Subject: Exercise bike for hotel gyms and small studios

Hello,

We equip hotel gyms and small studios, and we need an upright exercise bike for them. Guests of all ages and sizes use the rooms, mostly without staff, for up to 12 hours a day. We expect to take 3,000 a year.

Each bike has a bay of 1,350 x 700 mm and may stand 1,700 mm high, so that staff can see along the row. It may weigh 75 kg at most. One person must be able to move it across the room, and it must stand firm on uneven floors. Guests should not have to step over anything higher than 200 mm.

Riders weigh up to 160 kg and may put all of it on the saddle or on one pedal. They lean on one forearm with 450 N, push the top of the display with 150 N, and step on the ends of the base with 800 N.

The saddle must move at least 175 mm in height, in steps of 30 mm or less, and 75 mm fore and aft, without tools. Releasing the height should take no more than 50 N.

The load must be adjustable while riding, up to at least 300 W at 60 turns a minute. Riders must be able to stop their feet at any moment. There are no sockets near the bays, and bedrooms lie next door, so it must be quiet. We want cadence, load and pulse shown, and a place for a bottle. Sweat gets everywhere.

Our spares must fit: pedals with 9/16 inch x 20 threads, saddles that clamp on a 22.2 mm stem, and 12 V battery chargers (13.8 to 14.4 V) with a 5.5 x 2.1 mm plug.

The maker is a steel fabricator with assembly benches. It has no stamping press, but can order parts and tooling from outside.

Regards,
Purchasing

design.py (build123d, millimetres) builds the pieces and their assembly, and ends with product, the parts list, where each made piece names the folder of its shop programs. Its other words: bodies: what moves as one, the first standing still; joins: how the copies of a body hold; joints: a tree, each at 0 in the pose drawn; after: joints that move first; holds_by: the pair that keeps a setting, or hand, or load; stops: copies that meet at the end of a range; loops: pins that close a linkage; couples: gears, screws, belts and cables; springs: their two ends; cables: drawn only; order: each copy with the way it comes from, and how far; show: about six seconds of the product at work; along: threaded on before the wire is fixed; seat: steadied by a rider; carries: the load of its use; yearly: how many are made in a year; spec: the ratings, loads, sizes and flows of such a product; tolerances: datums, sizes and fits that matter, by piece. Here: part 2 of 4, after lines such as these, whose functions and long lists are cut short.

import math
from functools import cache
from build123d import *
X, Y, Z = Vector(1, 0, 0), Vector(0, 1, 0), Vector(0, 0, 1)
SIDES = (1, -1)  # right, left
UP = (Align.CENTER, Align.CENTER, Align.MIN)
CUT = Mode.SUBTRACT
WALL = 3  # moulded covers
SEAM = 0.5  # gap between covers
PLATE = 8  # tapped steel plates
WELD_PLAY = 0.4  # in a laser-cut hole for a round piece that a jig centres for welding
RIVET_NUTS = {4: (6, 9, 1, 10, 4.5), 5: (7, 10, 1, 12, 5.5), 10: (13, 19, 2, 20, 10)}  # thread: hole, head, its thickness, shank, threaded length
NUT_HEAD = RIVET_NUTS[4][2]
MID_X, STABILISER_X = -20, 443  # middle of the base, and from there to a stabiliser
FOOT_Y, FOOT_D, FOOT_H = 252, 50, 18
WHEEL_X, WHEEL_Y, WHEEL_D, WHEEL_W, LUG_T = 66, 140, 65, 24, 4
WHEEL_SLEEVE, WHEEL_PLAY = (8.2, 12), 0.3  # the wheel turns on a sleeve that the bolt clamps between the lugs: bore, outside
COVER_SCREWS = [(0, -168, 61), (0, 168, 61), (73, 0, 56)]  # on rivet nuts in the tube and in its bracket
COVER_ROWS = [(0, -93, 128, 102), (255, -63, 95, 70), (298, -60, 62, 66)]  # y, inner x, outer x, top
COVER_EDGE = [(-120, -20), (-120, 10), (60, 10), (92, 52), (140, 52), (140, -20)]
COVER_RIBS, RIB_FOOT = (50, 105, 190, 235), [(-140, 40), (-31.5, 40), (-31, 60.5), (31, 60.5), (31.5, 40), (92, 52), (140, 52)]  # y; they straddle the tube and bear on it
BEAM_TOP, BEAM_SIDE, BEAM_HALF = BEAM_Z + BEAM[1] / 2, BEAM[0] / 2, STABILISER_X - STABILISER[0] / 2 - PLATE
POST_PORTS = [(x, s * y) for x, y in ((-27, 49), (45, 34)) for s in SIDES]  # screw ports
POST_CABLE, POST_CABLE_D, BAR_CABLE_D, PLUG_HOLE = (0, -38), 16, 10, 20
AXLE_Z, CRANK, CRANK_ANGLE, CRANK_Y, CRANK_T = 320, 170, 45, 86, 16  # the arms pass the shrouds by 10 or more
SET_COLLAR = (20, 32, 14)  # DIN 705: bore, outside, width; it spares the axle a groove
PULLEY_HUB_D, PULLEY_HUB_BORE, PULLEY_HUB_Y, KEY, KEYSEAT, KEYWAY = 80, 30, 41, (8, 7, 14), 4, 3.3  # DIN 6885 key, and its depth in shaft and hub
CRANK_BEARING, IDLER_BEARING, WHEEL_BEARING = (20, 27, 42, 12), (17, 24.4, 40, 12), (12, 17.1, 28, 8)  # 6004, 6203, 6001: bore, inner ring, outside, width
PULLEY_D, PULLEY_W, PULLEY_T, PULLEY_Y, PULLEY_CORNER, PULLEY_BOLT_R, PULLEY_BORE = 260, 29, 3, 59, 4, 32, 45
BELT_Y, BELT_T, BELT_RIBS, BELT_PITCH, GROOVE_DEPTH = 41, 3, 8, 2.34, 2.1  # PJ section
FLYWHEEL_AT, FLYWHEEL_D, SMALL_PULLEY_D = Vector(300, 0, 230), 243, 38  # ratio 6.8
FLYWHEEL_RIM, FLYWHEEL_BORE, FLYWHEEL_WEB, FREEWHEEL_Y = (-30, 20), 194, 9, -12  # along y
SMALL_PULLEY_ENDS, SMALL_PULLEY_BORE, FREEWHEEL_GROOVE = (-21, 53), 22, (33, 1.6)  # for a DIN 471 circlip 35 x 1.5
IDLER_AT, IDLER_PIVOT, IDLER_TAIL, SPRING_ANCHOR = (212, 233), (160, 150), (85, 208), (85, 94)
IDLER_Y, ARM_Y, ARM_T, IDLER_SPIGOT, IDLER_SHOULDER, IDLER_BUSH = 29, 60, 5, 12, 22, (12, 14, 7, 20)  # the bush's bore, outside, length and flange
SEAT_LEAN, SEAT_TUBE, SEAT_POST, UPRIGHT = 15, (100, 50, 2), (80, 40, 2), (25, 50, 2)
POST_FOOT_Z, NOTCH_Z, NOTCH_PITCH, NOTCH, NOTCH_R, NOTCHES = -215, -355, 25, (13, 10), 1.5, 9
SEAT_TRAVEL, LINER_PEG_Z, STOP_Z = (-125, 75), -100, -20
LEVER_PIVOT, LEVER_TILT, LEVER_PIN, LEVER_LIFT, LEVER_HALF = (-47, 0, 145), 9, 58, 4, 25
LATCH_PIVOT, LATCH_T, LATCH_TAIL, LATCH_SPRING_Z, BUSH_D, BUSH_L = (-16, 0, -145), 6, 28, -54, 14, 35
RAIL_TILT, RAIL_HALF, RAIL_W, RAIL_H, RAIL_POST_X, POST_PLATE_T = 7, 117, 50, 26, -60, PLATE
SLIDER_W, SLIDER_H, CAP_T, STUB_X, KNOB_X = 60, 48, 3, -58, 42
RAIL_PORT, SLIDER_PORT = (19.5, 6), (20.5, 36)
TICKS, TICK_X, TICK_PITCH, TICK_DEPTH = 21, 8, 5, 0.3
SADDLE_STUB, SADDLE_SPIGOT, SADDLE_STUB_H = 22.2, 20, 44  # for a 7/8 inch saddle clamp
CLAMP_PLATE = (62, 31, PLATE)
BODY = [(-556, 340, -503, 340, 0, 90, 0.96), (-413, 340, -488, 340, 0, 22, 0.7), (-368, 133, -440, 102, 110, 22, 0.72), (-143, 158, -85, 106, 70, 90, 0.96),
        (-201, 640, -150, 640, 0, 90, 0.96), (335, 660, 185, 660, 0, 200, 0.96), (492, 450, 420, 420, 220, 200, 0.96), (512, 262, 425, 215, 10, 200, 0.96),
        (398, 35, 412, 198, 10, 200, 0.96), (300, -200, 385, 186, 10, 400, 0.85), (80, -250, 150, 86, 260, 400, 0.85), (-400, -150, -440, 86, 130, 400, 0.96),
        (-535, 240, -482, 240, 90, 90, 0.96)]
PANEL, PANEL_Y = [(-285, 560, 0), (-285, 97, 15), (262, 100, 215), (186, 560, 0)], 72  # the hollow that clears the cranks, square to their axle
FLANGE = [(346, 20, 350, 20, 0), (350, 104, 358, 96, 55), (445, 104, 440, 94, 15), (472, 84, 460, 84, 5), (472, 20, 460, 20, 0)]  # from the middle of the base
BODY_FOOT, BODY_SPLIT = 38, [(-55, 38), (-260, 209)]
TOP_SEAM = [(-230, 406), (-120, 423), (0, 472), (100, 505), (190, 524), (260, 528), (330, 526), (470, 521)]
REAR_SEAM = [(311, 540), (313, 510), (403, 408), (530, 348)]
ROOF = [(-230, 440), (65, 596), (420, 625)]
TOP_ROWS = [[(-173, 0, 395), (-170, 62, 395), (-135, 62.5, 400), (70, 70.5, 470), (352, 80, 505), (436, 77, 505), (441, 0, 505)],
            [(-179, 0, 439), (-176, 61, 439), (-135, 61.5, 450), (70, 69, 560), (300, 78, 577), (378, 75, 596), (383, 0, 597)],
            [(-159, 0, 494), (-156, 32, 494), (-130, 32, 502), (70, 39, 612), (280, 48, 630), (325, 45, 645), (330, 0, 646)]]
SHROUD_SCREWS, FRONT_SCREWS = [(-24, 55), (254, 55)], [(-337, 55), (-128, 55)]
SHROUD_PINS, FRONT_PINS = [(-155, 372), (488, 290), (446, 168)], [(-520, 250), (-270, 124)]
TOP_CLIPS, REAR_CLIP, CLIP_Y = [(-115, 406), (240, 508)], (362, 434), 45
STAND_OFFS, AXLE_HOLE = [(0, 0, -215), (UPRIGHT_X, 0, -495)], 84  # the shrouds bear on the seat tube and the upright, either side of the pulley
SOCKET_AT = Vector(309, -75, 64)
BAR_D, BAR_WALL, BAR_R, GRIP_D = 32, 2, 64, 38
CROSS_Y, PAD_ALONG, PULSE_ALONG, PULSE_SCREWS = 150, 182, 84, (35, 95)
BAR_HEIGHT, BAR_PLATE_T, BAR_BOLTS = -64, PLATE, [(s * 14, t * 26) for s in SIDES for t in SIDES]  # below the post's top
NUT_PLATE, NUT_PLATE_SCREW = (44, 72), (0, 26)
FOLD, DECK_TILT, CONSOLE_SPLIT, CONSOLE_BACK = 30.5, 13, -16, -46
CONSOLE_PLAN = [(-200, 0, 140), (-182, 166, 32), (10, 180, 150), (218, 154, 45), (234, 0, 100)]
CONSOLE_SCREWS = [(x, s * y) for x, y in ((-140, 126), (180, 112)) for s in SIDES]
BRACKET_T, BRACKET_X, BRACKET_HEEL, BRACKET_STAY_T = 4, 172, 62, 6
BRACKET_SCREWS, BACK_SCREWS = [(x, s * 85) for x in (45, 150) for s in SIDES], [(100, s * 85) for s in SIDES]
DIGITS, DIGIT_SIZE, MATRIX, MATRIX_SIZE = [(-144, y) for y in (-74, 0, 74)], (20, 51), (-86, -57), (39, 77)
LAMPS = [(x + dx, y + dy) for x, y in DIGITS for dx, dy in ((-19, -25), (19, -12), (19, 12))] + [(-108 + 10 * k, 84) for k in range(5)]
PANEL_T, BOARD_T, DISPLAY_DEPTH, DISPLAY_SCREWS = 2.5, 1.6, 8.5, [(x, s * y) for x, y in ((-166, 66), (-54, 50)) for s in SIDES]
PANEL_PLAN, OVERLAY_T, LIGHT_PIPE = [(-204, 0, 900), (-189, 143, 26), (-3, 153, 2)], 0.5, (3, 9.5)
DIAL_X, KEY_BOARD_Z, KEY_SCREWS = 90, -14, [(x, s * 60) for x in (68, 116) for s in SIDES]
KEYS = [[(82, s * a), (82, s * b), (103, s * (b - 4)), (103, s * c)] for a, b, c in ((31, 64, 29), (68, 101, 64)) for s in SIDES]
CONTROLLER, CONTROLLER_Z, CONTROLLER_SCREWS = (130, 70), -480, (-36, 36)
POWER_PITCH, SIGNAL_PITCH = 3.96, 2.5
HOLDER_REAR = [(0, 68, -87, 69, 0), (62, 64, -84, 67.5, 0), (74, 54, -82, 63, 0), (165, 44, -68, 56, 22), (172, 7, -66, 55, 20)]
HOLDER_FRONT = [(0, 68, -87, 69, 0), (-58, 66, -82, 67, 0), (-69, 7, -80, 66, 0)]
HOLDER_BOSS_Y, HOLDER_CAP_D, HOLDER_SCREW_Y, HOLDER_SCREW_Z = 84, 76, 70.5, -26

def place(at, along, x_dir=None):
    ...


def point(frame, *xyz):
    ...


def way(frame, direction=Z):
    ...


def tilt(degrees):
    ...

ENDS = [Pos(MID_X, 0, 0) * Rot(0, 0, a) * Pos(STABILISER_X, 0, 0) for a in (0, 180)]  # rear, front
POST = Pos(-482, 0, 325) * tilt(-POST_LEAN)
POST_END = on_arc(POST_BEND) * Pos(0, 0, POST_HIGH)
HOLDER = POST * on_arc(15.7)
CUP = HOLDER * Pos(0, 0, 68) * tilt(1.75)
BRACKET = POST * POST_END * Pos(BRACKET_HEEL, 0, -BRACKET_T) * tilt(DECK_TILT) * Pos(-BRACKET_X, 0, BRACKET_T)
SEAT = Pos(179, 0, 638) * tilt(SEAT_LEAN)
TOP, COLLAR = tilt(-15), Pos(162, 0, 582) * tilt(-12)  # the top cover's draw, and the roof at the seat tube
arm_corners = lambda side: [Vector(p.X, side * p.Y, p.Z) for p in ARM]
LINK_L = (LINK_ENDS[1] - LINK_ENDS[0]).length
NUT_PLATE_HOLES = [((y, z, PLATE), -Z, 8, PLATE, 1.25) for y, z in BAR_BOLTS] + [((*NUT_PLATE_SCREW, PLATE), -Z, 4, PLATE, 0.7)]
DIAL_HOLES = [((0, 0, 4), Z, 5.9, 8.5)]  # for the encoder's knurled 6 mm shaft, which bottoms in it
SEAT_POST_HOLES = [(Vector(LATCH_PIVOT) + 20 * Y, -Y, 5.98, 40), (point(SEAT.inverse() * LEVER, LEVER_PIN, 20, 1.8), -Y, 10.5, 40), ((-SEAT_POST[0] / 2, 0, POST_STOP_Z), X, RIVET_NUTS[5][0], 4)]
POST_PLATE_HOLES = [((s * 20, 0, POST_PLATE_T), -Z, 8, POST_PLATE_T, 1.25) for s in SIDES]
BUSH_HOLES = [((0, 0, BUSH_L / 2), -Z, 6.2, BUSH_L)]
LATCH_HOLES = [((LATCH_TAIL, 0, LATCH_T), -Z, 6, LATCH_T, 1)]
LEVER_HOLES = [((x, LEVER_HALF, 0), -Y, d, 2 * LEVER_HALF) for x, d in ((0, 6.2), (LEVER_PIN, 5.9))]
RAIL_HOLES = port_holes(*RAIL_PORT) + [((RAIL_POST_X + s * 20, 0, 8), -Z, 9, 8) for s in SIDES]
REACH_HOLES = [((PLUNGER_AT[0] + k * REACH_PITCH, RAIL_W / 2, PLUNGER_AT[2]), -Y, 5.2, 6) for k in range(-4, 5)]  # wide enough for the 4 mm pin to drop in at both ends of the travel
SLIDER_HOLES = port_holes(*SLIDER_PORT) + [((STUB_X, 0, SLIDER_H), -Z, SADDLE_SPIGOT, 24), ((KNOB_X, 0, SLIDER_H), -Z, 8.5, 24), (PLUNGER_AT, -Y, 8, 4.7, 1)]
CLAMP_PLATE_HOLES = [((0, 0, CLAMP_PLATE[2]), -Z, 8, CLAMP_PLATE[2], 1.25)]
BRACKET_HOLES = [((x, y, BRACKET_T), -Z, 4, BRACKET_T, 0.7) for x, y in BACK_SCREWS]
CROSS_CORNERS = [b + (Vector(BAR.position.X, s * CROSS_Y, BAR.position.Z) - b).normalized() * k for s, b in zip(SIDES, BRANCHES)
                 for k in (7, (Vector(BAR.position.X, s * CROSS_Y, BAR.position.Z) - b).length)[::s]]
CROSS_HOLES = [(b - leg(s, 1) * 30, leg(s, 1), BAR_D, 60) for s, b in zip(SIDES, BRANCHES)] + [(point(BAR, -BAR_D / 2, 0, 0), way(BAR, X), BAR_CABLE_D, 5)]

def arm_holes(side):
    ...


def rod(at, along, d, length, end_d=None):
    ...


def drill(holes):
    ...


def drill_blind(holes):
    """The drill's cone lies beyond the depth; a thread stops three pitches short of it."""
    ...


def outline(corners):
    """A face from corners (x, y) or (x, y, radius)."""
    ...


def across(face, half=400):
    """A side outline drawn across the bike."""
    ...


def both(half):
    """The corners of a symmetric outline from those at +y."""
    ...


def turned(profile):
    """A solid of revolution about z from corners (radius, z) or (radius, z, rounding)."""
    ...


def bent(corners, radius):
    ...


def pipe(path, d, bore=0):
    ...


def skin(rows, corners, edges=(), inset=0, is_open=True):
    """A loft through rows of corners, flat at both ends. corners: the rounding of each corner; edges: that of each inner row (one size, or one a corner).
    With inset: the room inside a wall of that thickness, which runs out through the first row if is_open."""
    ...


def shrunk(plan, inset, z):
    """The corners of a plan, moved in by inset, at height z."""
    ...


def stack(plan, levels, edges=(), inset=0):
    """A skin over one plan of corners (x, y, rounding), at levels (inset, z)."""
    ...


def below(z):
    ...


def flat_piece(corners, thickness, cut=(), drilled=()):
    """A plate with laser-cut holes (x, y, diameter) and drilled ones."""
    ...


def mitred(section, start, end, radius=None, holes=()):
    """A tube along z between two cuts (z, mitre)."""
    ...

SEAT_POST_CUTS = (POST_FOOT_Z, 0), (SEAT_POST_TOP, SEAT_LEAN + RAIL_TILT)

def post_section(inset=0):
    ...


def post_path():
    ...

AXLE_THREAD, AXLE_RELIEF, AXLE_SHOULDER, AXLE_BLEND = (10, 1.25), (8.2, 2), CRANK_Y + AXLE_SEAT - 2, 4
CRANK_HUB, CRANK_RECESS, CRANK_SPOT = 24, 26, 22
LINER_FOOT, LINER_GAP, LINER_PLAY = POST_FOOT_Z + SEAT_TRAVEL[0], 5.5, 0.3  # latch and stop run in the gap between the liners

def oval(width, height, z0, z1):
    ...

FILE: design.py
def make_liner():
    length, width, _ = SEAT_POST
    with BuildPart() as liner:
        with BuildSketch(Plane.YZ):  # ribs that fill the seat tube
            with Locations(*[(0, z) for z in (-4, -11, -18, -60, -130, -170, -210, -250, -290, -330)]):
                Polygon((0, -1.3), (25, -0.9), (25, 0.9), (0, 1.3), align=None)
        extrude(amount=SEAT_TUBE[0], both=True)
        add(oval(*(size - 2 * SEAT_TUBE[2] - 0.1 for size in SEAT_TUBE[:2]), LINER_FOOT, 0), mode=Mode.INTERSECT)
        add([oval(length + 5.6, width + 5.6, LINER_FOOT - WALL, 0), oval(SEAT_TUBE[0] + 2, SEAT_TUBE[1] + 2, 0, WALL), rod((0, width / 2 + 1, LINER_PEG_Z), Y, 8, 3.8)])
        add([oval(length + LINER_PLAY, width + LINER_PLAY, LINER_FOOT, 10), oval(length - 6, width - 6, LINER_FOOT - 10, 0)], mode=CUT)  # the ledge is the post's lower stop
        split(bisect_by=Plane.XZ.offset(-LINER_GAP), keep=Keep.BOTTOM)
    return liner.part


def make_seat_post():
    return mitred(SEAT_POST, *SEAT_POST_CUTS, SEAT_POST[1] / 2, SEAT_POST_HOLES)


def make_post_plate():
    return flat_piece(both([(-48, 24, 15), (48, 24, 15)]), POST_PLATE_T, drilled=POST_PLATE_HOLES)


def make_pivot_bush():
    with BuildPart() as bush:
        Cylinder(BUSH_D / 2, BUSH_L)
        drill(BUSH_HOLES)
    return bush.part


def make_latch():
    """Both flanks of its nose lie square to the pivot, so neither the rider's weight nor lifting the saddle opens it; its shoulder lies under the post's wall, and its finger guides the spring."""
    foot, reach = POST_FOOT_Z - LATCH_PIVOT[2], 90.8
    with BuildPart() as latch:
        with BuildSketch():
            add(outline([(-13, 13, 10), (-20, foot), (-27, foot), (-27, foot - 7.5, 1.5), (-37, foot - 3, 1), (-37, -100), (0, -100), (0, LATCH_SPRING_Z - 3.5), (30, LATCH_SPRING_Z - 3.4), (30, LATCH_SPRING_Z - 0.4),
                         (0, LATCH_SPRING_Z + 3.5), (0, -40, 10), (14, -10, 8), (LATCH_TAIL + 9, -10, 8), (LATCH_TAIL + 9, 10, 8)]))
            Circle(reach, mode=Mode.INTERSECT)
            Circle((BUSH_D + WELD_PLAY) / 2, mode=CUT)
        extrude(amount=LATCH_T)
        drill(LATCH_HOLES)
    return latch.part


def make_latch_link():
    return flat_piece(both([(-8, 7, 6), (LINK_L + 8, 7, 6)]), 2, [(0, 0, 6.2), (LINK_L, 0, 6.2)])


LEVER_SIDE = [(-13, 13, 12.5), (-13, -13, 12.5), (72, -13, 6), (88, 1, 10), (143, 5), (143, 13, 2)]
lever_pocket = lambda grow=0: stack(both([(117, 21.8, 2), (139, 21.8, 10)]), [(-grow, 0), (0.3 - grow, 10 + grow)])  # cored under the paddle


def lever_blank():
    with BuildPart() as lever:
        add(skin([shrunk(both([(-20, LEVER_HALF, 0), (142, LEVER_HALF, 14)]), inset, z) for inset, z in ((0.3, -15), (0, 0), (0.3, 15))], [0, 14, 14, 0]))
        add(across(outline(LEVER_SIDE)), mode=Mode.INTERSECT)
        add(stack(both([(-30, 20.7, 0), (114, 20.7, 3)]), [(-0.3, -15), (0, 0), (-0.3, 15)]), mode=CUT)  # round the post
        add(lever_pocket(), mode=CUT)
    return lever.part


def make_lever():
    """The pin's hole goes through both cheeks"""
    with BuildPart() as lever:
        add(lever_blank())
        drill(LEVER_HOLES)
    return lever.part


def rail_profile():
    half = [(0, 0), (RAIL_W / 2, 0, 1), (RAIL_W / 2, 12), (22, 12), (22, 17), (RAIL_W / 2, 17), (RAIL_W / 2, RAIL_H, 1), (7, RAIL_H), (7, 20), (16, 20), (16, 11.5), (12, 11.5), (12, 8), (0, 8)]  # the ledges keep the clamp plate up when the knob is out
    return ported(half, RAIL_PORT)


def slider_outline(hooks=True):
    hook = [(25.3, 16.7), (22.4, 16.7), (22.4, 12.3), (25.3, 12.3)] * hooks
    return [(0, RAIL_H), (25.3, RAIL_H), *hook, (25.3, 4), (SLIDER_W / 2, 4, 1), (SLIDER_W / 2, SLIDER_H, 12), (0, SLIDER_H)]


def slider_profile():
    return ported(slider_outline(), SLIDER_PORT)


def ported(half, port, d=4.2):
    """A symmetric end view, with two screw holes."""
    with BuildSketch() as profile:
        add(outline([c for c in half if c[0]] + [(-y, *rest) for y, *rest in half[::-1] if y]))
        with Locations(*[(s * port[0], port[1]) for s in SIDES]):
            Circle(d / 2, mode=CUT)
    return profile.face()

def make_rail():
    with BuildPart() as rail:
        extrude(Plane.YZ * rail_profile(), RAIL_HALF, both=True)
        drill(RAIL_HOLES)
        drill_blind(REACH_HOLES)
    return rail.part

TICK_LINES = [(TICK_X + k * TICK_PITCH, 7, 18 if k % 5 == 0 else 13) for k in range(TICKS)]  # x, from, to


def make_slider():
    with BuildPart() as slider:
        extrude(Plane.YZ * slider_profile(), RAIL_HALF, both=True)
        drill(SLIDER_HOLES)
        with BuildSketch(Plane.XZ.offset(SLIDER_W / 2)):
            for x, low, high in TICK_LINES:
                with Locations((x, (low + high) / 2)):
                    SlotCenterToCenter(high - low, 1, rotation=90)
        extrude(amount=-TICK_DEPTH, mode=CUT)
    return slider.part


def make_slider_cap():
    with BuildPart() as cap:
        extrude(ported([(0, 19), (6, 19, 1), (6, RAIL_H + 0.3), (25.3, RAIL_H + 0.3), *slider_outline(False)[2:]], SLIDER_PORT, 5.5), CAP_T)
    return cap.part


def make_rail_cap():
    with BuildPart() as cap:
        extrude(ported([(0, 0), (RAIL_W / 2, 0, 1), (RAIL_W / 2, 12), (22, 12), (22, RAIL_H - 0.3, 1), (7, RAIL_H - 0.3), (7, 18, 1), (0, 18)], RAIL_PORT, 5.5), CAP_T)
    return cap.part


def make_clamp_plate():
    return flat_piece(both([(s * CLAMP_PLATE[0] / 2, CLAMP_PLATE[1] / 2, 3) for s in SIDES]), CLAMP_PLATE[2], drilled=CLAMP_PLATE_HOLES)


KNOB_PLAN, KNOB_H, KNOB_FLOOR = both([(-21.5, 21.5, 20), (14, 21.5, 14), (26, 11.5, 7), (58, 10.5, 10)]), 28, 4


@cache
def knob_body(inset):
    grip = stack(KNOB_PLAN, [(0, KNOB_H), (0.6, 10)], inset=inset)
    return grip.fuse(rod((0, 0, inset * 1.6), Z, 36 - 2 * inset, 14, 37 - 2 * inset))


def make_knob():
    with BuildPart() as knob:
        add(knob_body(0))
        add(knob_body(2.5), mode=CUT)
        add(rod((0, 0, 2), Z, 21, KNOB_H - 2.2, 20))
        with BuildSketch(Plane.XY.offset(KNOB_FLOOR)):  # socket for the bolt's head
            RegularPolygon(6.4, 6, major_radius=False)
        extrude(amount=7, taper=-0.6, mode=CUT)
        add([rod((0, 0, 0), Z, 8.4, KNOB_FLOOR, 8.6), rod((0, 0, KNOB_FLOOR + 6), Z, 15.4, KNOB_H - 13, 16), rod((0, 0, KNOB_H - 3), Z, 16, 3)], mode=CUT)
    return knob.part


def make_knob_cap():
    with BuildPart() as cap:
        add(stack(KNOB_PLAN, [(0, 0), (0.1, 1.3), (1, 2.5)]))
        add(turned([(6.2, 0), (7.95, 0), (7.95, -3), (6.4, -3)]))
    return cap.part


STUB_PROFILE = [(SADDLE_SPIGOT / 2 - 0.8, -21), (SADDLE_SPIGOT / 2 + 0.025, -19), (SADDLE_SPIGOT / 2 + 0.025, 0), (SADDLE_STUB / 2, 0), (SADDLE_STUB / 2, SADDLE_STUB_H - 1), (SADDLE_STUB / 2 - 1, SADDLE_STUB_H)]


def make_saddle_stub():
    """Its spigot is knurled"""
    with BuildPart() as stub:
        add(turned([(0, -21), *STUB_PROFILE, (0, SADDLE_STUB_H)]))
    return stub.part


# ---------------------------------------------------------------- covers

@cache
def stabiliser_hull(inset):
    (_, *middle), (shoulder, *wide), (end, *narrow) = COVER_ROWS
    row = lambda y, inner, outer, top, lean=0: [(x, y - lean * z, z) for x, z in ((inner - 2, -10), (inner + 2, top), (outer - 4, top - 5), (outer + 1, -10))]
    half = [row(shoulder, *wide), row(end, *narrow, 0.08), row(end + 1, narrow[0] + 9, narrow[1] - 9, narrow[2] - 9, 0.08)]
    return skin([[(x, -y, z) for x, y, z in r] for r in half[::-1]] + [row(0, *middle)] + half, [0, 38, 9, 0], [6, 8, 240, 8, 6], inset, False)


def cover_notch():
    return Solid.extrude(Plane.YZ.offset(-120) * outline([(s * y, z) for s in SIDES for y, z in ((175, 0), (112, 38), (90, 38), (93, 120))[::s]]), 136 * X)


cover_pocket = lambda at, grow=0: rod(Vector(at) + (WALL - grow) * Z, Z, 10.5 + 2 * grow, 45, 12.5 + 2 * grow)


def make_stabiliser_cover():
    with BuildPart() as cover:
        with BuildSketch(Plane.YZ), Locations(*[(s * y, 0) for y in COVER_RIBS for s in SIDES]):
            Polygon((-0.75, 38), (0.75, 38), (1.35, 105), (-1.35, 105), align=None)
        extrude(amount=135, both=True)
        add([across(outline([*RIB_FOOT, (140, 0), (-140, 0)])), cover_notch()], mode=CUT)
        add([rod(p, Z, 14.5, 40, 16.5) for p in COVER_SCREWS])
        add(stabiliser_hull(WALL / 2), mode=Mode.INTERSECT)
        add(stabiliser_hull(0).cut(stabiliser_hull(WALL), across(outline(COVER_EDGE)), cover_notch()))
        add([r for p in COVER_SCREWS for r in (rod(p, Z, 5.5, WALL), cover_pocket(p))], mode=CUT)
    return cover.part


@cache
def half_body(inset):
    """The right half of the body, from the front post's foot to the tail."""
    side = lambda x, z: 77 + 0.02 * x - 0.01 * z
    step = lambda x, z, u, v: Vector(u, side(u, v) - 1.2, v) - Vector(u - x, 0, v - z).normalized() * 2
    rows = [[(x, 0, z) for x, z, *_ in BODY], [(x + 0.06 * (u - x), full * side(u, v), z + 0.06 * (v - z)) for x, z, u, v, _, _, full in BODY],
            [step(*c[:4]) for c in BODY], [(u, side(u, v), v) for _, _, u, v, *_ in BODY]]
    panel = [[(x, PANEL_Y, z) for x, z, _ in PANEL], [(x + math.copysign(8, x), 100, z + math.copysign(8, z - 300)) for x, z, _ in PANEL]]
    flanges = [skin([[(MID_X + s * c[k], y, c[k + 1]) for c in FLANGE] for k, y in ((0, 0), (2, 100))], [c[4] for c in FLANGE], inset=inset) for s in SIDES]
    return skin(rows, [c[4] for c in BODY], [[c[5] for c in BODY], 0], inset).cut(skin(panel, [c[2] for c in PANEL], inset=-inset, is_open=False)).fuse(*flanges)


@cache
def body_shell():
    arches = [end * across(outline([(-80, 0), (-80, 87, 36), (200, 87), (200, 0)])) for end in ENDS]
    return half_body(0).cut(half_body(WALL), below(BODY_FOOT), *arches)


def seam_side(curve, shift, far):
    """All that lies between a seam, moved by shift, and two far corners."""
    points = [Vector(*p) + Vector(*shift) for p in curve]
    edges = [Edge.make_spline(points)] if len(points) > 4 else Wire.make_polygon(points, close=False).edges()
    return across(Face(Wire([*edges, *Wire.make_polygon([points[-1], *far, points[0]], close=False).edges()])))


over_top_seam = lambda shift=0: seam_side(TOP_SEAM, (0, shift), [(470, 800), (-230, 800)])
under_top_seam = lambda shift=0: seam_side(TOP_SEAM, (0, shift), [(700, 520), (700, 100), (-400, 100)])
behind_rear_seam = lambda shift=0: seam_side(REAR_SEAM, (shift, shift), [(600, 348), (600, 540)])
ahead_of_split = lambda shift=0, top=700: seam_side(BODY_SPLIT, (shift, 0), [(-260, top), (-700, top + 22), (-700, 0), (-55, 0)])
COVER_SEAT = BEAM_SIDE + NUT_HEAD
screw_pocket = lambda x, z: rod((x, COVER_SEAT + WALL, z), Y, 10.5, 40, 12.5)


def clip_peg(at, along):
    """Its slanted end lifts a blade that comes in, and its shoulder keeps the blade's cover from shifting sideways."""
    tip = Vector(at[0], CLIP_Y - 0.6, at[1])
    return rod(tip - 2 * Y, Y, 5, 4, 5.1).split(Plane(origin=tip, z_dir=Y - along * 0.4)).fuse(rod(tip + 1.9 * Y, Y, 7, 40, 8))


def half_cover(wall, screws, pins, clips=(), stand_offs=()):
    """A part of the body's shell with its screw bosses, pin sockets, stand-offs and the pegs that other covers clip on."""
    with BuildPart() as cover:
        add([rod((x, COVER_SEAT, z), Y, 14.5, 40, 16.5) for x, z in screws] + [rod((x, 0, z), Y, 9, 80, 10.5) for x, z in pins] + [clip_peg(*clip) for clip in clips])
        add([r for x, z in pins for r in (rod((x, 0, z), Y, 5.92, 13.5), rod((x, 0, z), Y, 5.8, 81, 4.1))], mode=CUT)
        for at in stand_offs:
            add(rod(at, Y, 14, 50, 15).cut(rod(at, Y, 11, 50, 10.2)))
        add(half_body(WALL / 2), mode=Mode.INTERSECT)
        add(wall)
        add([r for x, z in screws for r in (screw_pocket(x, z), rod((x, COVER_SEAT, z), Y, 4.6, WALL))], mode=CUT)
    return cover.part


@cache
def make_right_shroud():
    clips, stand_offs = [(at, way(TOP)) for at in TOP_CLIPS] + [(REAR_CLIP, X)], [point(SEAT, at) + (SEAT_TUBE[1] / 2 + SEAM) * Y for at in STAND_OFFS]
    with BuildPart() as shroud:
        add(half_cover(body_shell().cut(ahead_of_split(), over_top_seam()).cut(behind_rear_seam()), SHROUD_SCREWS, SHROUD_PINS, clips, stand_offs))
        add(rod((0, 50, AXLE_Z), Y, AXLE_HOLE, 50), mode=CUT)
    return shroud.part


socket_pocket = lambda grow=0: rod(SOCKET_AT + grow * Y, -Y, 12 + 2 * grow, 10, 13 + 2 * grow)


def make_left_shroud():
    with BuildPart() as shroud:
        add(make_right_shroud().mirror(Plane.XZ))
        add(rod(SOCKET_AT, Y, 18, 4, 17))  # flat seat for the charging socket
        add([socket_pocket(), rod(SOCKET_AT, Y, 8.2, 4)], mode=CUT)
    return shroud.part


@cache
def make_right_front_cover():
    return half_cover(body_shell() & ahead_of_split(-SEAM, 258), FRONT_SCREWS, FRONT_PINS)


def make_left_front_cover():
    with BuildPart() as cover:
        add(make_right_front_cover().mirror(Plane.XZ))
    return cover.part


def clip_blade(at, along, side):
    """A springy blade whose eye snaps over a shroud's peg."""
    rows = [[(x, y, z) for x, y in ((-w, a), (w, a), (w, b), (-w, b))] for w, a, b, z in ((8, -0.9, 0.1, -10), (8.2, -1, 1, -5), (9.5, -2.2, 2.2, 130))]
    return place((at[0], side * CLIP_Y, at[1]), along, (side * Y).cross(along)) * skin(rows, [0] * 4)


clip_eye = lambda at, along, side: rod(Vector(at[0], side * (CLIP_Y - 3), at[1]) + along * 0.35, side * Y, 5.7, 100, 7.7)  # 0.7 wider than the peg that it hangs on


@cache
def roof(inset):
    curve = Edge.make_bezier(*[(x, z - inset) for x, z in ROOF])
    return across(Face(Wire([curve, *Wire.make_polygon([curve @ 1, (600, curve.position_at(1).Y), (600, 200), (-230, 200), curve @ 0], close=False).edges()])))


@cache
def top_hull(inset):
    rows = [both(r) for r in TOP_ROWS]
    rows = [[(x, y, 350) for x, y, _ in rows[0]], *rows, [(x, y, 700) for x, y, _ in rows[-1]]]
    return skin(rows, [0, 70, 0, 200, 0, 90, 0, 90, 0, 200, 0, 70], [0, 4, 0], inset) & roof(inset)


def make_top_cover():
    with BuildPart() as cover:
        add([clip_blade(at, way(TOP), s) for at in TOP_CLIPS for s in SIDES])
        add(top_hull(WALL / 2), mode=Mode.INTERSECT)
        add(top_hull(0).cut(top_hull(WALL), under_top_seam(SEAM)))
        add([clip_eye(at, way(TOP), s) for at in TOP_CLIPS for s in SIDES] + [COLLAR * Pos(6, 0, 0) * tilt(-3) * oval(128, 53, -20, 20)], mode=CUT)
    return Part() + TOP.inverse() * cover.part.solid()


@cache
def rear_hull(inset):
    half = half_body(inset) & Solid.make_box(400, 200, 300, Plane((280, 0, 300)))
    return half.fuse(half.mirror(Plane.XZ))


def make_rear_cover():
    with BuildPart() as cover:
        add([clip_blade(REAR_CLIP, X, s) for s in SIDES])
        add(rear_hull(0.5), mode=Mode.INTERSECT)
        add((rear_hull(-1).cut(rear_hull(WALL - 1)) & behind_rear_seam(SEAM)).cut(over_top_seam()))
        add([clip_eye(REAR_CLIP, X, s) for s in SIDES], mode=CUT)
    return cover.part


collar_hull = lambda inset: SEAT.inverse() * COLLAR * stack(both([(-88, 49, 44), (88, 49, 44)]), [(2.5, -8), (9.5, 4.8), (16, 8)], [3], inset)


def make_collar():
    with BuildPart() as collar:
        add(collar_hull(0))
        add([collar_hull(2.5), SEAT.inverse() * roof(-SEAM), oval(SEAT_TUBE[0] - 0.8, SEAT_TUBE[1] - 0.8, -150, 0)], mode=CUT)  # stretched over the tube
    return collar.part


SLEEVE_ROWS = [[(-69, 0), (-59, 72), (75, 51)], [(-65, 0), (-55, 69), (63, 49)], [(-60, 0), (-51, 64), (58, 44)]]
SLEEVE_FOOT, SLEEVE_TOP, SLEEVE_SLOPE = -70, 72, 0.19


@cache
def sleeve_hull(inset):
    rows = [[(x, y, z - SLEEVE_SLOPE * x) for x, y in both(row)] for row, z in zip(SLEEVE_ROWS, (SLEEVE_FOOT, SLEEVE_TOP, SLEEVE_TOP + 1))]
    return skin(rows, [45, 34, 16, 16, 34], [4], inset)


def make_sleeve():
    with BuildPart() as sleeve:
        add(sleeve_hull(0))
        add([sleeve_hull(2.5), POST.inverse() * ahead_of_split(0, 258), Pos(0, 0, 40) * Solid.extrude(post_section(-0.8), 60 * Z)], mode=CUT)
    return sleeve.part


@cache
def holder_hull(front, inset):
    rows = [[(x + lean * (z == top), s * half, z) for s, z in ((1, low), (1, top), (-1, top), (-1, low))] for x, half, low, top, lean in (HOLDER_FRONT if front else HOLDER_REAR)]
    bosses = [rod((0, s * 56, 0), s * Y + (-0.011 if front else 0.011) * X, 98 - 2 * inset, HOLDER_BOSS_Y - 56 - 0.85 * inset, 82 - 2 * inset) for s in SIDES]  # leaning for draft
    flare = HOLDER.inverse() * CUP * stack(both([(58, 55.5, 0), (205, 48, 44)]), [(24, -52), (0.3, -6), (0, 0)], inset=inset)
    return skin(rows, [7] * 4, [40], inset).fuse(*bosses) if front else skin(rows, [7] * 4, [5, 5, 38], inset).fuse(*bosses, flare)


def post_room(front, grow=0):
    """The post where the holder grips it; the front shell opens straight from the post's widest line."""
    post = HOLDER.inverse() * POST * Solid.sweep(post_section(-grow), post_path())
    return post.fuse(Solid.make_box(40, 117.8 + 2 * grow, 300, Plane((-24, -58.9 - grow, -150)))) if front else post


holder_pocket = lambda s, grow=0: rod((-WALL + grow, s * HOLDER_SCREW_Y, HOLDER_SCREW_Z), -X, 9 + 2 * grow, 50, 10.5 + 2 * grow)
cup_pocket = lambda inset: skin([shrunk(both([(84, 44, 8), (rear, 37, 34)]), *level) for rear, *level in ((188, 0, 16), (188, 0.5, 0), (162, 5, -106), (162, 15, -107))], [8, 34, 34, 8], [0, 7], inset)
cup_mouth = lambda: HOLDER.inverse() * CUP * stack(both([(81, 47.5, 9), (192, 40, 37)]), [(-3, 60), (0.3, -5)])
cap_seat = lambda side, grow=0: rod((0, side * (HOLDER_BOSS_Y - 4), 0), side * Y, 68 + 2 * grow, 6)


def holder_shell(front):
    e = -1 if front else 1
    with BuildPart() as shell:
        add([rod((0, s * HOLDER_SCREW_Y, HOLDER_SCREW_Z), e * X, 13 if front else 8.4, 50, 14.5 if front else 9.4) for s in SIDES])
        add([rod((0, s * HOLDER_SCREW_Y, HOLDER_SCREW_Z), e * X, *((4.6, 5) if front else (3.5, 51, 2.6))) for s in SIDES], mode=CUT)
        add(holder_hull(front, WALL / 2), mode=Mode.INTERSECT)
        add(holder_hull(front, 0).cut(holder_hull(front, WALL)))
        split(bisect_by=Plane.YZ.offset(e * 0.2), keep=Keep.BOTTOM if front else Keep.TOP)
        add([post_room(front), *map(cap_seat, SIDES)], mode=CUT)
        add([holder_pocket(s) for s in SIDES] if front else cup_mouth(), mode=CUT)
    return shell.part


def make_holder_rear():
    return holder_shell(False)


def make_holder_front():
    return holder_shell(True)


def make_holder_cap():
    r = HOLDER_CAP_D / 2
    with BuildPart() as cap:
        add(turned([(0, 5.5), (31.5, 4.5, 2), (32, -6), (33.5, -6), (34.6, -3.5), (34.6, -3.1), (33.95, -3.1), (33.95, 0), (r, 0), (r - 0.5, 7, 4), (0, 8)]))
    return cap.part


cup_rim = lambda inset: stack(both([(68, 56, 8), (205, 48, 44)]), [(0, 0), (0.7, 13), (5, 13.5)], [4], inset)


def make_cup():
    with BuildPart() as cup:
        add(cup_pocket(-2.2) & below(12))
        add(cup_rim(0).cut(cup_rim(2.2)))
        add(cup_pocket(0), mode=CUT)
    return cup.part


# ---------------------------------------------------------------- handlebar

def make_bar_plate():
    return flat_piece(both([(-31, 37, 5), (31, 37, 5)]), BAR_PLATE_T, [(y, z, 9) for y, z in [*BAR_BOLTS, NUT_PLATE_SCREW]] + [(0, 0, BAR_CABLE_D)])


def make_nut_plate():
    """Inside the post, it gives the handlebar's bolts steel threads; one small screw keeps it in place."""
    return flat_piece(both([(s * NUT_PLATE[0] / 2, NUT_PLATE[1] / 2, 3) for s in SIDES]), PLATE, [(0, 0, PLUG_HOLE)], NUT_PLATE_HOLES)


def make_cross_tube():
    with BuildPart() as tube:
        add(pipe(bent(CROSS_CORNERS, BAR_R), BAR_D, BAR_D - 2 * BAR_WALL))
        drill(CROSS_HOLES)
    return tube.part


def make_arm(side):
    with BuildPart() as tube:
        add(pipe(bent(arm_corners(side), BAR_R), BAR_D, BAR_D - 2 * BAR_WALL))
        drill(arm_holes(side))
    return tube.part


def make_pad_plate():
    return flat_piece(both([(-42, 32, 25), (42, 32, 25)]), 3)


def make_elbow_pad():
    with BuildPart() as pad:
        add(stack(both([(-64, 30, 29), (-38, 47, 60), (38, 47, 60), (64, 30, 29)]), [(0, 0), (2, 20), (20, 23)], [14]))
        add(make_pad_plate(), mode=CUT)
    return pad.part


PULSE_R, PULSE_L, PULSE_HEAD_X = 19.5, 140, 154


@cache
def pulse_hull(inset):
    return rod((0 if not inset else -1, 0, 0), X, 2 * (PULSE_R - inset), PULSE_L).fuse(rod((PULSE_HEAD_X, 0, -1), Z, 52 - 2 * inset, 22 - inset * 0.8, 44 - 2 * inset))


def pulse_shell():
    return pulse_hull(0).cut(pulse_hull(PULSE_R - BAR_D / 2), below(0))


def make_pulse_top():
    with BuildPart() as shell:
        add(pulse_shell().cut(make_electrode(0.15)))
        add([rod((x, 0, -2), Z, 6, 19.5, 6.6) for x in PULSE_SCREWS])
        add([rod((x, 0, -2), Z, 2.4, 11, 2.15) for x in PULSE_SCREWS] + [rod((x, 0, 14), Z, d, 10) for x, d in ((PULSE_HEAD_X, 6), (ELECTRODE_X[1] - 4, 3))], mode=CUT)  # pilots, and holes for the leads
    return shell.part


def make_pulse_bottom():
    with BuildPart() as shell:
        add(pulse_shell())
        add([r for x in PULSE_SCREWS for r in (rod((x, 0, 10), Z, 3.2, 10), rod((x, 0, 18), Z, 6.2, 5))], mode=CUT)
    return shell.part

ELECTRODE_X, ELECTRODE_T, ELECTRODE_ARC, ELECTRODE_CORNER = (16, 128), 0.5, 110, 4
ELECTRODE_R = PULSE_R - ELECTRODE_T


def make_electrode(grow=0):
    """It lies flush in a recess of the grip; with grow, that recess."""
    arc = ELECTRODE_ARC + 2 * math.degrees(grow / ELECTRODE_R)
    with BuildPart() as plate:
        with BuildSketch(Plane.XY.rotated((90 - arc / 2, 0, 0))):
            with Locations((ELECTRODE_X[0] - grow, ELECTRODE_R)):
                Rectangle(ELECTRODE_X[1] - ELECTRODE_X[0] + 2 * grow, ELECTRODE_T + grow, align=Align.MIN)
        revolve(axis=Axis.X, revolution_arc=arc)
        fillet(plate.edges().sort_by(SortBy.LENGTH)[:4], ELECTRODE_CORNER + grow)
    return plate.part

CLAMP_RIM = SEAM - BAR_D / 2 - BAR_PLATE_T


def clamp_hull(inset):
    return skin([[(x, s * y, t * z) for s, t in ((1, 1), (-1, 1), (-1, -1), (1, -1))] for x, y, z in ((CLAMP_RIM, 50, 40), (31, 48, 38), (32, 42, 5))], [6] * 4, [32], inset)


def clamp_jaws(side):
    """The cut-out for the cross tube: its throat is a little narrower than the tube, and a slit behind each jaw lets it spring"""
    throat = Solid.extrude(Plane.XZ.offset(-side * 35) * outline([(-25, 18.5), (-4, 15.5), (-4, -15.5), (-25, -18.5)]), side * 60 * Y)
    slits = [Solid.extrude(Plane.XZ.offset(-side * 35) * outline([(-25, s * 19.8), (14, s * 19.8), (14, s * 21), (-25, s * 21)]), side * 60 * Y) for s in SIDES]
    return Part() + [throat, rod((0, side * 35, 0), side * Y, BAR_D + 0.05, 60), *slits]


def make_clamp_cover():
    with BuildPart() as cover:
        add(clamp_hull(0))
        add([clamp_hull(2.5), *map(clamp_jaws, SIDES)], mode=CUT)
    return cover.part


# ---------------------------------------------------------------- console

FOLD_SLOPE = math.tan(math.radians(FOLD))
TONGUE_HALF, TONGUE_END = 62, -52


def bracket_frame(root=0):
    """The tongue is cut free on three sides; root: how much of it belongs to the flat frame."""
    slit = [(32, TONGUE_HALF + 5), (BRACKET_X + 5, TONGUE_HALF + 5), (BRACKET_X + 5, TONGUE_HALF), (BRACKET_X - root, TONGUE_HALF)]
    return flat_piece(both([*slit[::-1], (32, 100, 8), (196, 100, 15)]), BRACKET_T, [(x, y, 4.8) for x, y in BRACKET_SCREWS], BRACKET_HOLES)


def bracket_tongue():
    return flat_piece(both([(TONGUE_END, TONGUE_HALF, 22), (BRACKET_HEEL, TONGUE_HALF)]), BRACKET_T, [(x, y, 9) for x, y in POST_PORTS] + [(8, 0, 36)])


def make_console_bracket():
    with BuildPart() as bracket:
        add(bracket_frame())
        root = Plane.YZ.offset(BRACKET_X) * outline([(s * TONGUE_HALF, z) for s in SIDES for z in (0, BRACKET_T)[::s]])
        revolve(root, Axis((BRACKET_X, 0, -BRACKET_T), -Y), DECK_TILT)
        add(BRACKET.inverse() * POST * POST_END * bracket_tongue())
    return bracket.part


def make_bracket_stay():
    """Welded between the tongue's edge and the frame, from ahead of the front screw, so that the fold can't open"""
    return flat_piece([(34, 0), (34, -5), (84, -20), (158, -3), (158, 0)], BRACKET_STAY_T)


def folded(shape):
    """The console is drawn flat; all that lies ahead of x = 0 then rises to the display's slope."""
    display, deck = (shape.split(Plane.YZ, keep) for keep in (Keep.BOTTOM, Keep.TOP))
    return deck.fuse(display.transform_geometry(Matrix([[1, 0, 0, 0], [0, 1, 0, 0], [-FOLD_SLOPE, 0, 1, 0]])))


@cache
def console_top_hull(inset):
    tray = stack(both([(168, 112, 14), (208, 104, 22)]), [(0, 4), (10, -8)], inset=-inset)
    return stack(both(CONSOLE_PLAN), [(0, CONSOLE_SPLIT), (1.5, 6), (13, 6.5), (19, 0)], [6, 2], inset).cut(tray & below(3) if inset else tray & below(4))


console_bottom_hull = lambda inset: stack(both(CONSOLE_PLAN), [(0, CONSOLE_SPLIT), (3, CONSOLE_BACK + 10), (18, CONSOLE_BACK - 0.1), (34, CONSOLE_BACK)], [7, 8], inset)
split_z = lambda x: CONSOLE_SPLIT + max(-x, 0) * FOLD_SLOPE
console_pocket = lambda x, y, grow=0: rod((x, y, split_z(x) - WALL + grow), -Z, 9 + 2 * grow, 45, 10.5 + 2 * grow)
display_opening = lambda: stack(both([(-156, 108, 4), (-32, 108, 4)]), [(0, 5), (0.2, -8)])
BEZEL = both([(74, 113, 9), (126, 95, 9)])


def make_console_top():
    with BuildPart() as shell:
        add([rod((x, y, split_z(x)), Z, 8.4, 20, 9.2) for x, y in CONSOLE_SCREWS] + [rod((x, y, KEY_BOARD_Z), Z, 6, 12, 6.5) for x, y in KEY_SCREWS])
        add(folded(stack(both(CONSOLE_PLAN), [(0, -30), (0, -WALL / 2)])), mode=Mode.INTERSECT)
        add(folded(console_top_hull(0).cut(console_top_hull(WALL), display_opening())))
        add(stack(BEZEL, [(0, -1), (1, 2.5)]).cut(stack(BEZEL, [(4, 3), (5, 0)])))
        add(stack(both([(38, 118, 2), (43, 118, 2)]), [(0, -1), (1.2, 8)]))  # ledge for a tablet
        add(rod((DIAL_X, 0, -1), Z, 18.4, 9, 18))  # a dam under the dial, against drips
        add([rod((x, y, split_z(x)), Z, 3.4, 11) for x, y in CONSOLE_SCREWS] + [rod((x, y, KEY_BOARD_Z), Z, 2.3, 10) for x, y in KEY_SCREWS], mode=CUT)
        add([rod((DIAL_X, 0, -4), Z, 14, 13, 14.5)] + [stack([(*c, 3) for c in key], [(-0.4, -4), (-0.4, 1)]) for key in KEYS], mode=CUT)
    return shell.part


def make_console_bottom():
    with BuildPart() as shell:
        add([rod((x, y, split_z(x)), -Z, 13, 45, 14.5) for x, y in CONSOLE_SCREWS] + [rod((x, y, CONSOLE_BACK + 15), -Z, 8.4, 15, 9) for x, y in BRACKET_SCREWS])
        add(folded(console_bottom_hull(WALL / 2).fuse(rod((0, 0, CONSOLE_SPLIT - 2), Z, 600, 10))), mode=Mode.INTERSECT)
        add(folded(console_bottom_hull(0).cut(console_bottom_hull(WALL))))
        add([r for x, y in CONSOLE_SCREWS for r in (console_pocket(x, y), rod((x, y, split_z(x)), -Z, 4.6, WALL))], mode=CUT)
        add([rod((x, y, CONSOLE_BACK), Z, d, 15) for spots, d in ((BRACKET_SCREWS, 3.4), (BACK_SCREWS, 7)) for x, y in spots], mode=CUT)
        add([stack(both([(100, 44, 8), (164, 44, 8)]), [(0, CONSOLE_BACK - 1), (0, CONSOLE_BACK + 4)])], mode=CUT)
    return shell.part


def back_hull(inset):
    row = lambda front, half, z, slope: [(x, y, z + slope * x) for x, y, _ in both([(front, half, 0), (240, half, 0)])]
    return skin([row(-75, 138, -10, 0), row(40, 116, -97, 0.2), row(58, 100, -98, 0.2)], [45, 0, 0, 45], [14], inset)


over_console_back = lambda: Pos(0, 0, -SEAM) * across(outline([(-200, CONSOLE_BACK + 200 * FOLD_SLOPE), (0, CONSOLE_BACK), (168, CONSOLE_BACK), (172, -150), (300, -150), (300, 100), (-200, 100)]))
back_notch = lambda: stack(both([(51, 64, 18), (300, 64, 0)]), [(0, -40), (-1, -110)])
back_pocket = lambda x, y, grow=0: rod((x, y, CONSOLE_BACK - BRACKET_T - WALL + grow), -Z, 10.5 + 2 * grow, 40, 12 + 2 * grow)


def make_back_cover():
    with BuildPart() as cover:
        add([rod((x, y, CONSOLE_BACK - BRACKET_T), -Z, 14.5, 40, 16) for x, y in BACK_SCREWS])
        add(back_hull(WALL / 2), mode=Mode.INTERSECT)
        add(back_hull(0).cut(back_hull(WALL), over_console_back(), back_notch()))
        add([r for x, y in BACK_SCREWS for r in (back_pocket(x, y), rod((x, y, CONSOLE_BACK - BRACKET_T), -Z, 4.6, WALL))], mode=CUT)
    return cover.part


def make_display_panel():
    with BuildPart() as panel:
        with BuildSketch():
            add(outline(both(PANEL_PLAN)))
            for spots, size in ((DIGITS, DIGIT_SIZE), ([MATRIX], MATRIX_SIZE)):
                with Locations(*spots):
                    Rectangle(size[0] + 0.6, size[1] + 0.6, mode=CUT)
            with Locations(*LAMPS):
                Circle(LIGHT_PIPE[0] / 2 - 0.035, mode=CUT)
        extrude(amount=PANEL_T)
        add([rod((x, y, -DISPLAY_DEPTH), Z, 6, DISPLAY_DEPTH, 6.4) for x, y in DISPLAY_SCREWS])
        add([rod((x, y, -DISPLAY_DEPTH), Z, 2.3, 9) for x, y in DISPLAY_SCREWS], mode=CUT)
    return panel.part


def make_overlay():
    """A self-adhesive film that seals the displays and lamps against sweat and spray."""
    return flat_piece(both(PANEL_PLAN), OVERLAY_T)


key_centre = lambda key: (sum(c[0] for c in key) / 4, sum(c[1] for c in key) / 4)


def make_keypad():
    """Keys on a thin web; a stud under each stands 0.5 over a 6 x 6 x 5 tact switch."""
    with BuildPart() as pad:
        add(flat_piece(both([(76, 108, 3), (109, 108, 3)]), 1.5, [(DIAL_X, 0, 22)]).moved(Pos(0, 0, -WALL - 1.5)))
        add([stack([(*c, 3) for c in key], [(0, -WALL), (0.3, 2)]) for key in KEYS])
        add([rod((*key_centre(key), KEY_BOARD_Z + 5.5), Z, 5, 4.2, 5.6) for key in KEYS])
        add([rod((x, s * y, KEY_BOARD_Z), Z, 3.5, 10, 4.5) for x in (79, 106) for y in (24, 66, 104) for s in SIDES])
    return pad.part


def dial_blank():
    with BuildPart() as dial:
        add(turned([(0, 17.5), (19.5, 17), (21.5, 4), (24, 4), (22, 18.5), (20, 20, 1), (0, 20.5)]))
        with PolarLocations(24.3, 30, 6):  # finger grooves
            add(rod((0, 0, 2), Vector(-0.13, 0, 1), 2.2, 18), mode=CUT)
        add(rod((0, 0, 4), Z, 9.5, 14, 10.3))
        add(rod((0, 0, 4), Z, 5.2, 13.5, 4.8), mode=CUT)
    return dial.part


def make_dial():
    with BuildPart() as dial:
        add(dial_blank())
        drill_blind(DIAL_HOLES)
    return dial.part


def make_display_board():
    return flat_piece(both([(-172, 102, 3), (-48, 102, 3)]), BOARD_T, [(x, y, 3.2) for x, y in DISPLAY_SCREWS])


def make_key_board():
    with BuildPart() as board:
        add(flat_piece(both([(62, 110, 3), (122, 110, 3)]), BOARD_T, [(x, y, 3.2) for x, y in KEY_SCREWS]))
        with BuildSketch(), Locations(*[(DIAL_X, s * 5.6) for s in SIDES]):  # for the EC11 encoder's lugs
            SlotOverall(2.8, 1.5)
        extrude(amount=BOARD_T, mode=CUT)
    return board.part


def make_controller():
    return flat_piece(both([(s * CONTROLLER[0] / 2, CONTROLLER[1] / 2, 3) for s in SIDES]), BOARD_T, [(x, 0, 4.3) for x in CONTROLLER_SCREWS])


# ---------------------------------------------------------------- bought parts

def ring(bore, d, z0, z1):
    return Part() + turned([(bore / 2, z0), (d / 2, z0), (d / 2, z1), (bore / 2, z1)])


def hexagon(flats, height, z=0):
    with BuildPart() as prism:
        with BuildSketch(Plane.XY.offset(z)):
            RegularPolygon(flats / 2, 6, major_radius=False)
        extrude(amount=height)
    return prism.part


HEADS = {"ISO4017": {6: (10, 4), 8: (13, 5.3)}, "ISO4762": {5: (8.5, 5), 8: (13, 8)}, "ISO7380": {4: (7.6, 2.2), 5: (9.5, 2.75), 6: (10.5, 3.3), 8: (14, 4.4)},
         "ISO7045": {3: (5.6, 2.4), 4: (8, 3.1), 5: (9.5, 3.7)}, "TAPPING": {2.9: (5.5, 2.4), 4.2: (8, 3.5)}}  # across, high


@cache
def make_screw(name):
    kind, size = name.split()
    d, length = map(float, size.lstrip("M").split("x"))
    head, high = HEADS[kind][d]
    tip, lead = (0.1 * d, 0.8 * d) if kind == "TAPPING" else (d / 2 - 0.6, 0.6)
    with BuildPart() as screw:
        add(turned([(0, -length), (tip, -length), (d / 2, lead - length), (d / 2, 0), (0, 0)]))
        if kind == "ISO4017":
            add(hexagon(head, high))
        else:
            add(turned([(0, 0), (head / 2, 0), (head / 2, high, 0.6 if kind == "ISO4762" else 0.7 * high), (0, high)]))
            add(hexagon(0.6 * d, high, high / 2) if kind in ("ISO4762", "ISO7380") else [Solid.make_box(a, b, high, Plane((-a / 2, -b / 2, high / 2))) for a, b in ((d, d / 5), (d / 5, d))], mode=CUT)
    return screw.part


def make_nut(d, flats, height, insert=0):
    with BuildPart() as nut:
        add(hexagon(flats, height))
        Cylinder(0.45 * flats, height + insert, align=UP)
        Hole(d / 2)
    return nut.part


def make_pin(d, length):
    return Part() + turned([(0, 0), (d / 2 - 0.6, 0), (d / 2, 0.6), (d / 2, length - 0.6), (d / 2 - 0.6, length), (0, length)])


def make_inner_ring(bearing, corner=0):
    bore, d, _, width = bearing
    return Part() + turned([(bore / 2, 0, corner), (d / 2, 0), (d / 2, width), (bore / 2, width, corner)])


def make_outer_ring(bearing):
    return ring(bearing[1] + 0.1, bearing[2], 0, bearing[3])


CIRCLIPS = {12: (11.5, 1, 3.3, 1.8, 1.7, 3.4, 3.3), 17: (16.2, 1, 3.8, 2.3, 1.7, 3.4, 3.3), 35: (33, 1.5, 5.6, 3.9, 2.5, 5, 5)}  # DIN 471, by shaft


def make_circlip(shaft):
    groove, thickness, lug, back, hole, wide, gap = CIRCLIPS[shaft]
    r, x = groove / 2, (gap + wide) / 2
    with BuildPart() as clip:
        with BuildSketch() as flat:
            with Locations((0, 0.2 * back)):
                Circle(r + 0.8 * back)
            with Locations(*[(s * x, -0.6 * r) for s in SIDES]):
                Rectangle(wide, r + lug, align=(Align.CENTER, Align.MAX))
            Circle(r + lug, mode=Mode.INTERSECT)
            Circle(r, mode=CUT)
            Rectangle(gap, r + 2 * lug, align=(Align.CENTER, Align.MAX), mode=CUT)
            fillet(flat.vertices(), 0.15 * back)
            with Locations(*[(s * x, -math.sqrt((r + lug - hole) ** 2 - x ** 2)) for s in SIDES]):
                Circle(hole / 2, mode=CUT)
        extrude(amount=thickness)
    return clip.part


def make_bore_circlip(groove, thickness):
    with BuildPart() as clip:
        with BuildSketch():
            Circle(groove / 2)
            with Locations((0, -0.5)):
                Circle(groove / 2 - 3.6, mode=CUT)
            Rectangle(8, groove, align=(Align.CENTER, Align.MAX), mode=CUT)
        extrude(amount=thickness)
    return clip.part


def make_key():
    return Part() + oval(KEY[2], KEY[0], 0, KEY[1])


def make_set_collar():
    bore, d, width = SET_COLLAR
    return ring(bore, d, 0, width) - rod((0, 0, width / 2), X, 6, d)


def make_set_screw():
    return Part() + turned([(0, -8), (2.4, -8), (3, -7.4), (3, 0), (0, 0)]).cut(hexagon(3, 3, -3))


def make_idler_bush():
    bore, d, length, flange = IDLER_BUSH
    return Part() + turned([(bore / 2, 1), (flange / 2, 1), (flange / 2, 0), (d / 2, 0), (d / 2, 1 - length), (bore / 2, 1 - length)])


def make_connector(ways):
    """Plug and receptacle as mated, along z."""
    with BuildPart() as pair:
        Box(SIGNAL_PITCH * ways + 3, 6, 26)
        Box(4, 8, 12)  # latch
    return pair.part


def make_rivet_nut(d):
    hole, head, thickness, shank, threaded = RIVET_NUTS[d]
    neck = 0.56 * d
    return Part() + turned([(neck, -thickness), (head / 2, -thickness), (head / 2, 0), (hole / 2, 0), (hole / 2, shank), (d / 2, shank), (d / 2, shank - threaded), (neck, shank - threaded)])


def make_crank_nut():
    with BuildPart() as nut:
        add([hexagon(15, 10), turned([(0, 0), (10.9, 0), (10.9, 1.5), (0, 5.5)])])
        Hole(AXLE_THREAD[0] / 2)
    return nut.part


def make_nut_cap():
    r = CRANK_RECESS / 2 + 0.05
    return Part() + turned([(0, 1), (r - 1.7, 1), (r - 1.5, -6), (r, -6), (r, 0), (14.5, 0), (14.2, 3, 2), (0, 3.2)])


def make_grommet():
    r = POST_CABLE_D / 2
    return Part() + turned([(2.5, -2), (r + 1.5, -2), (r + 1.5, 0), (r + 0.2, 0), (r + 0.2, PLATE), (2.5, PLATE)])


def make_cable_clip():
    with BuildPart() as clip:
        Box(14, 14, 8, align=UP)
        with Locations((0, 0, 4)):
            Box(14, 10, 5, mode=CUT)
    return clip.part


def make_foot():
    with BuildPart() as foot:
        add(turned([(0, 0), (FOOT_D / 2, 0, 2), (FOOT_D / 2, FOOT_H, 2), (5, FOOT_H), (5, FOOT_H + 30), (0, FOOT_H + 30)]))
        with PolarLocations(FOOT_D / 2 + 1, 16):
            Cylinder(3, 2 * FOOT_H, mode=CUT)
    return foot.part


def make_wheel():
    r, w, bore = WHEEL_D / 2, WHEEL_W / 2, (WHEEL_SLEEVE[1] + WHEEL_PLAY) / 2
    return Part() + turned([(bore, -w), (10, -w), (12, 3 - w), (22, 3 - w), (24, 1 - w), (r, 1 - w, 5), (r, w - 1, 5), (24, w - 1), (22, w - 3), (12, w - 3), (10, w), (bore, w)])


def make_belt():
    """Its ribs, which lie in the grooves of both pulleys, are left out"""
    def loop(t):
        wheels = [(Vector(0, AXLE_Z), PULLEY_D / 2 + t), (Vector(*IDLER_AT), t - BELT_T - IDLER_BEARING[2] / 2), (Vector(FLYWHEEL_AT.X, FLYWHEEL_AT.Z), SMALL_PULLEY_D / 2 + t)]
        runs = []
        for (a, ra), (b, rb) in zip(wheels, wheels[1:] + wheels[:1]):
            out = (b - a).normalized().rotate(Axis.Z, -math.degrees(math.acos((ra - rb) / (b - a).length)))
            runs.append(Edge.make_line(a + out * ra, b + out * rb))
        return Wire(runs + [Edge.make_tangent_arc(a @ 1, a % 1, b @ 0) for a, b in zip(runs, runs[1:] + runs[:1])])

    return Part() + across(Face(loop(BELT_T), [loop(0)]), BELT_RIBS * BELT_PITCH / 2)


def make_stator():
    with BuildPart() as stator:
        add(turned([(6, -BEAM_SIDE), (14, -BEAM_SIDE), (14, -34), (60, -34), (60, -20), (FLYWHEEL_BORE / 2 - 10, -20), (FLYWHEEL_BORE / 2 - 10, -2), (45, -2), (45, -28), (8, -28),
                    (8, SMALL_PULLEY_ENDS[0]), (6, SMALL_PULLEY_ENDS[0])]))
    return stator.part
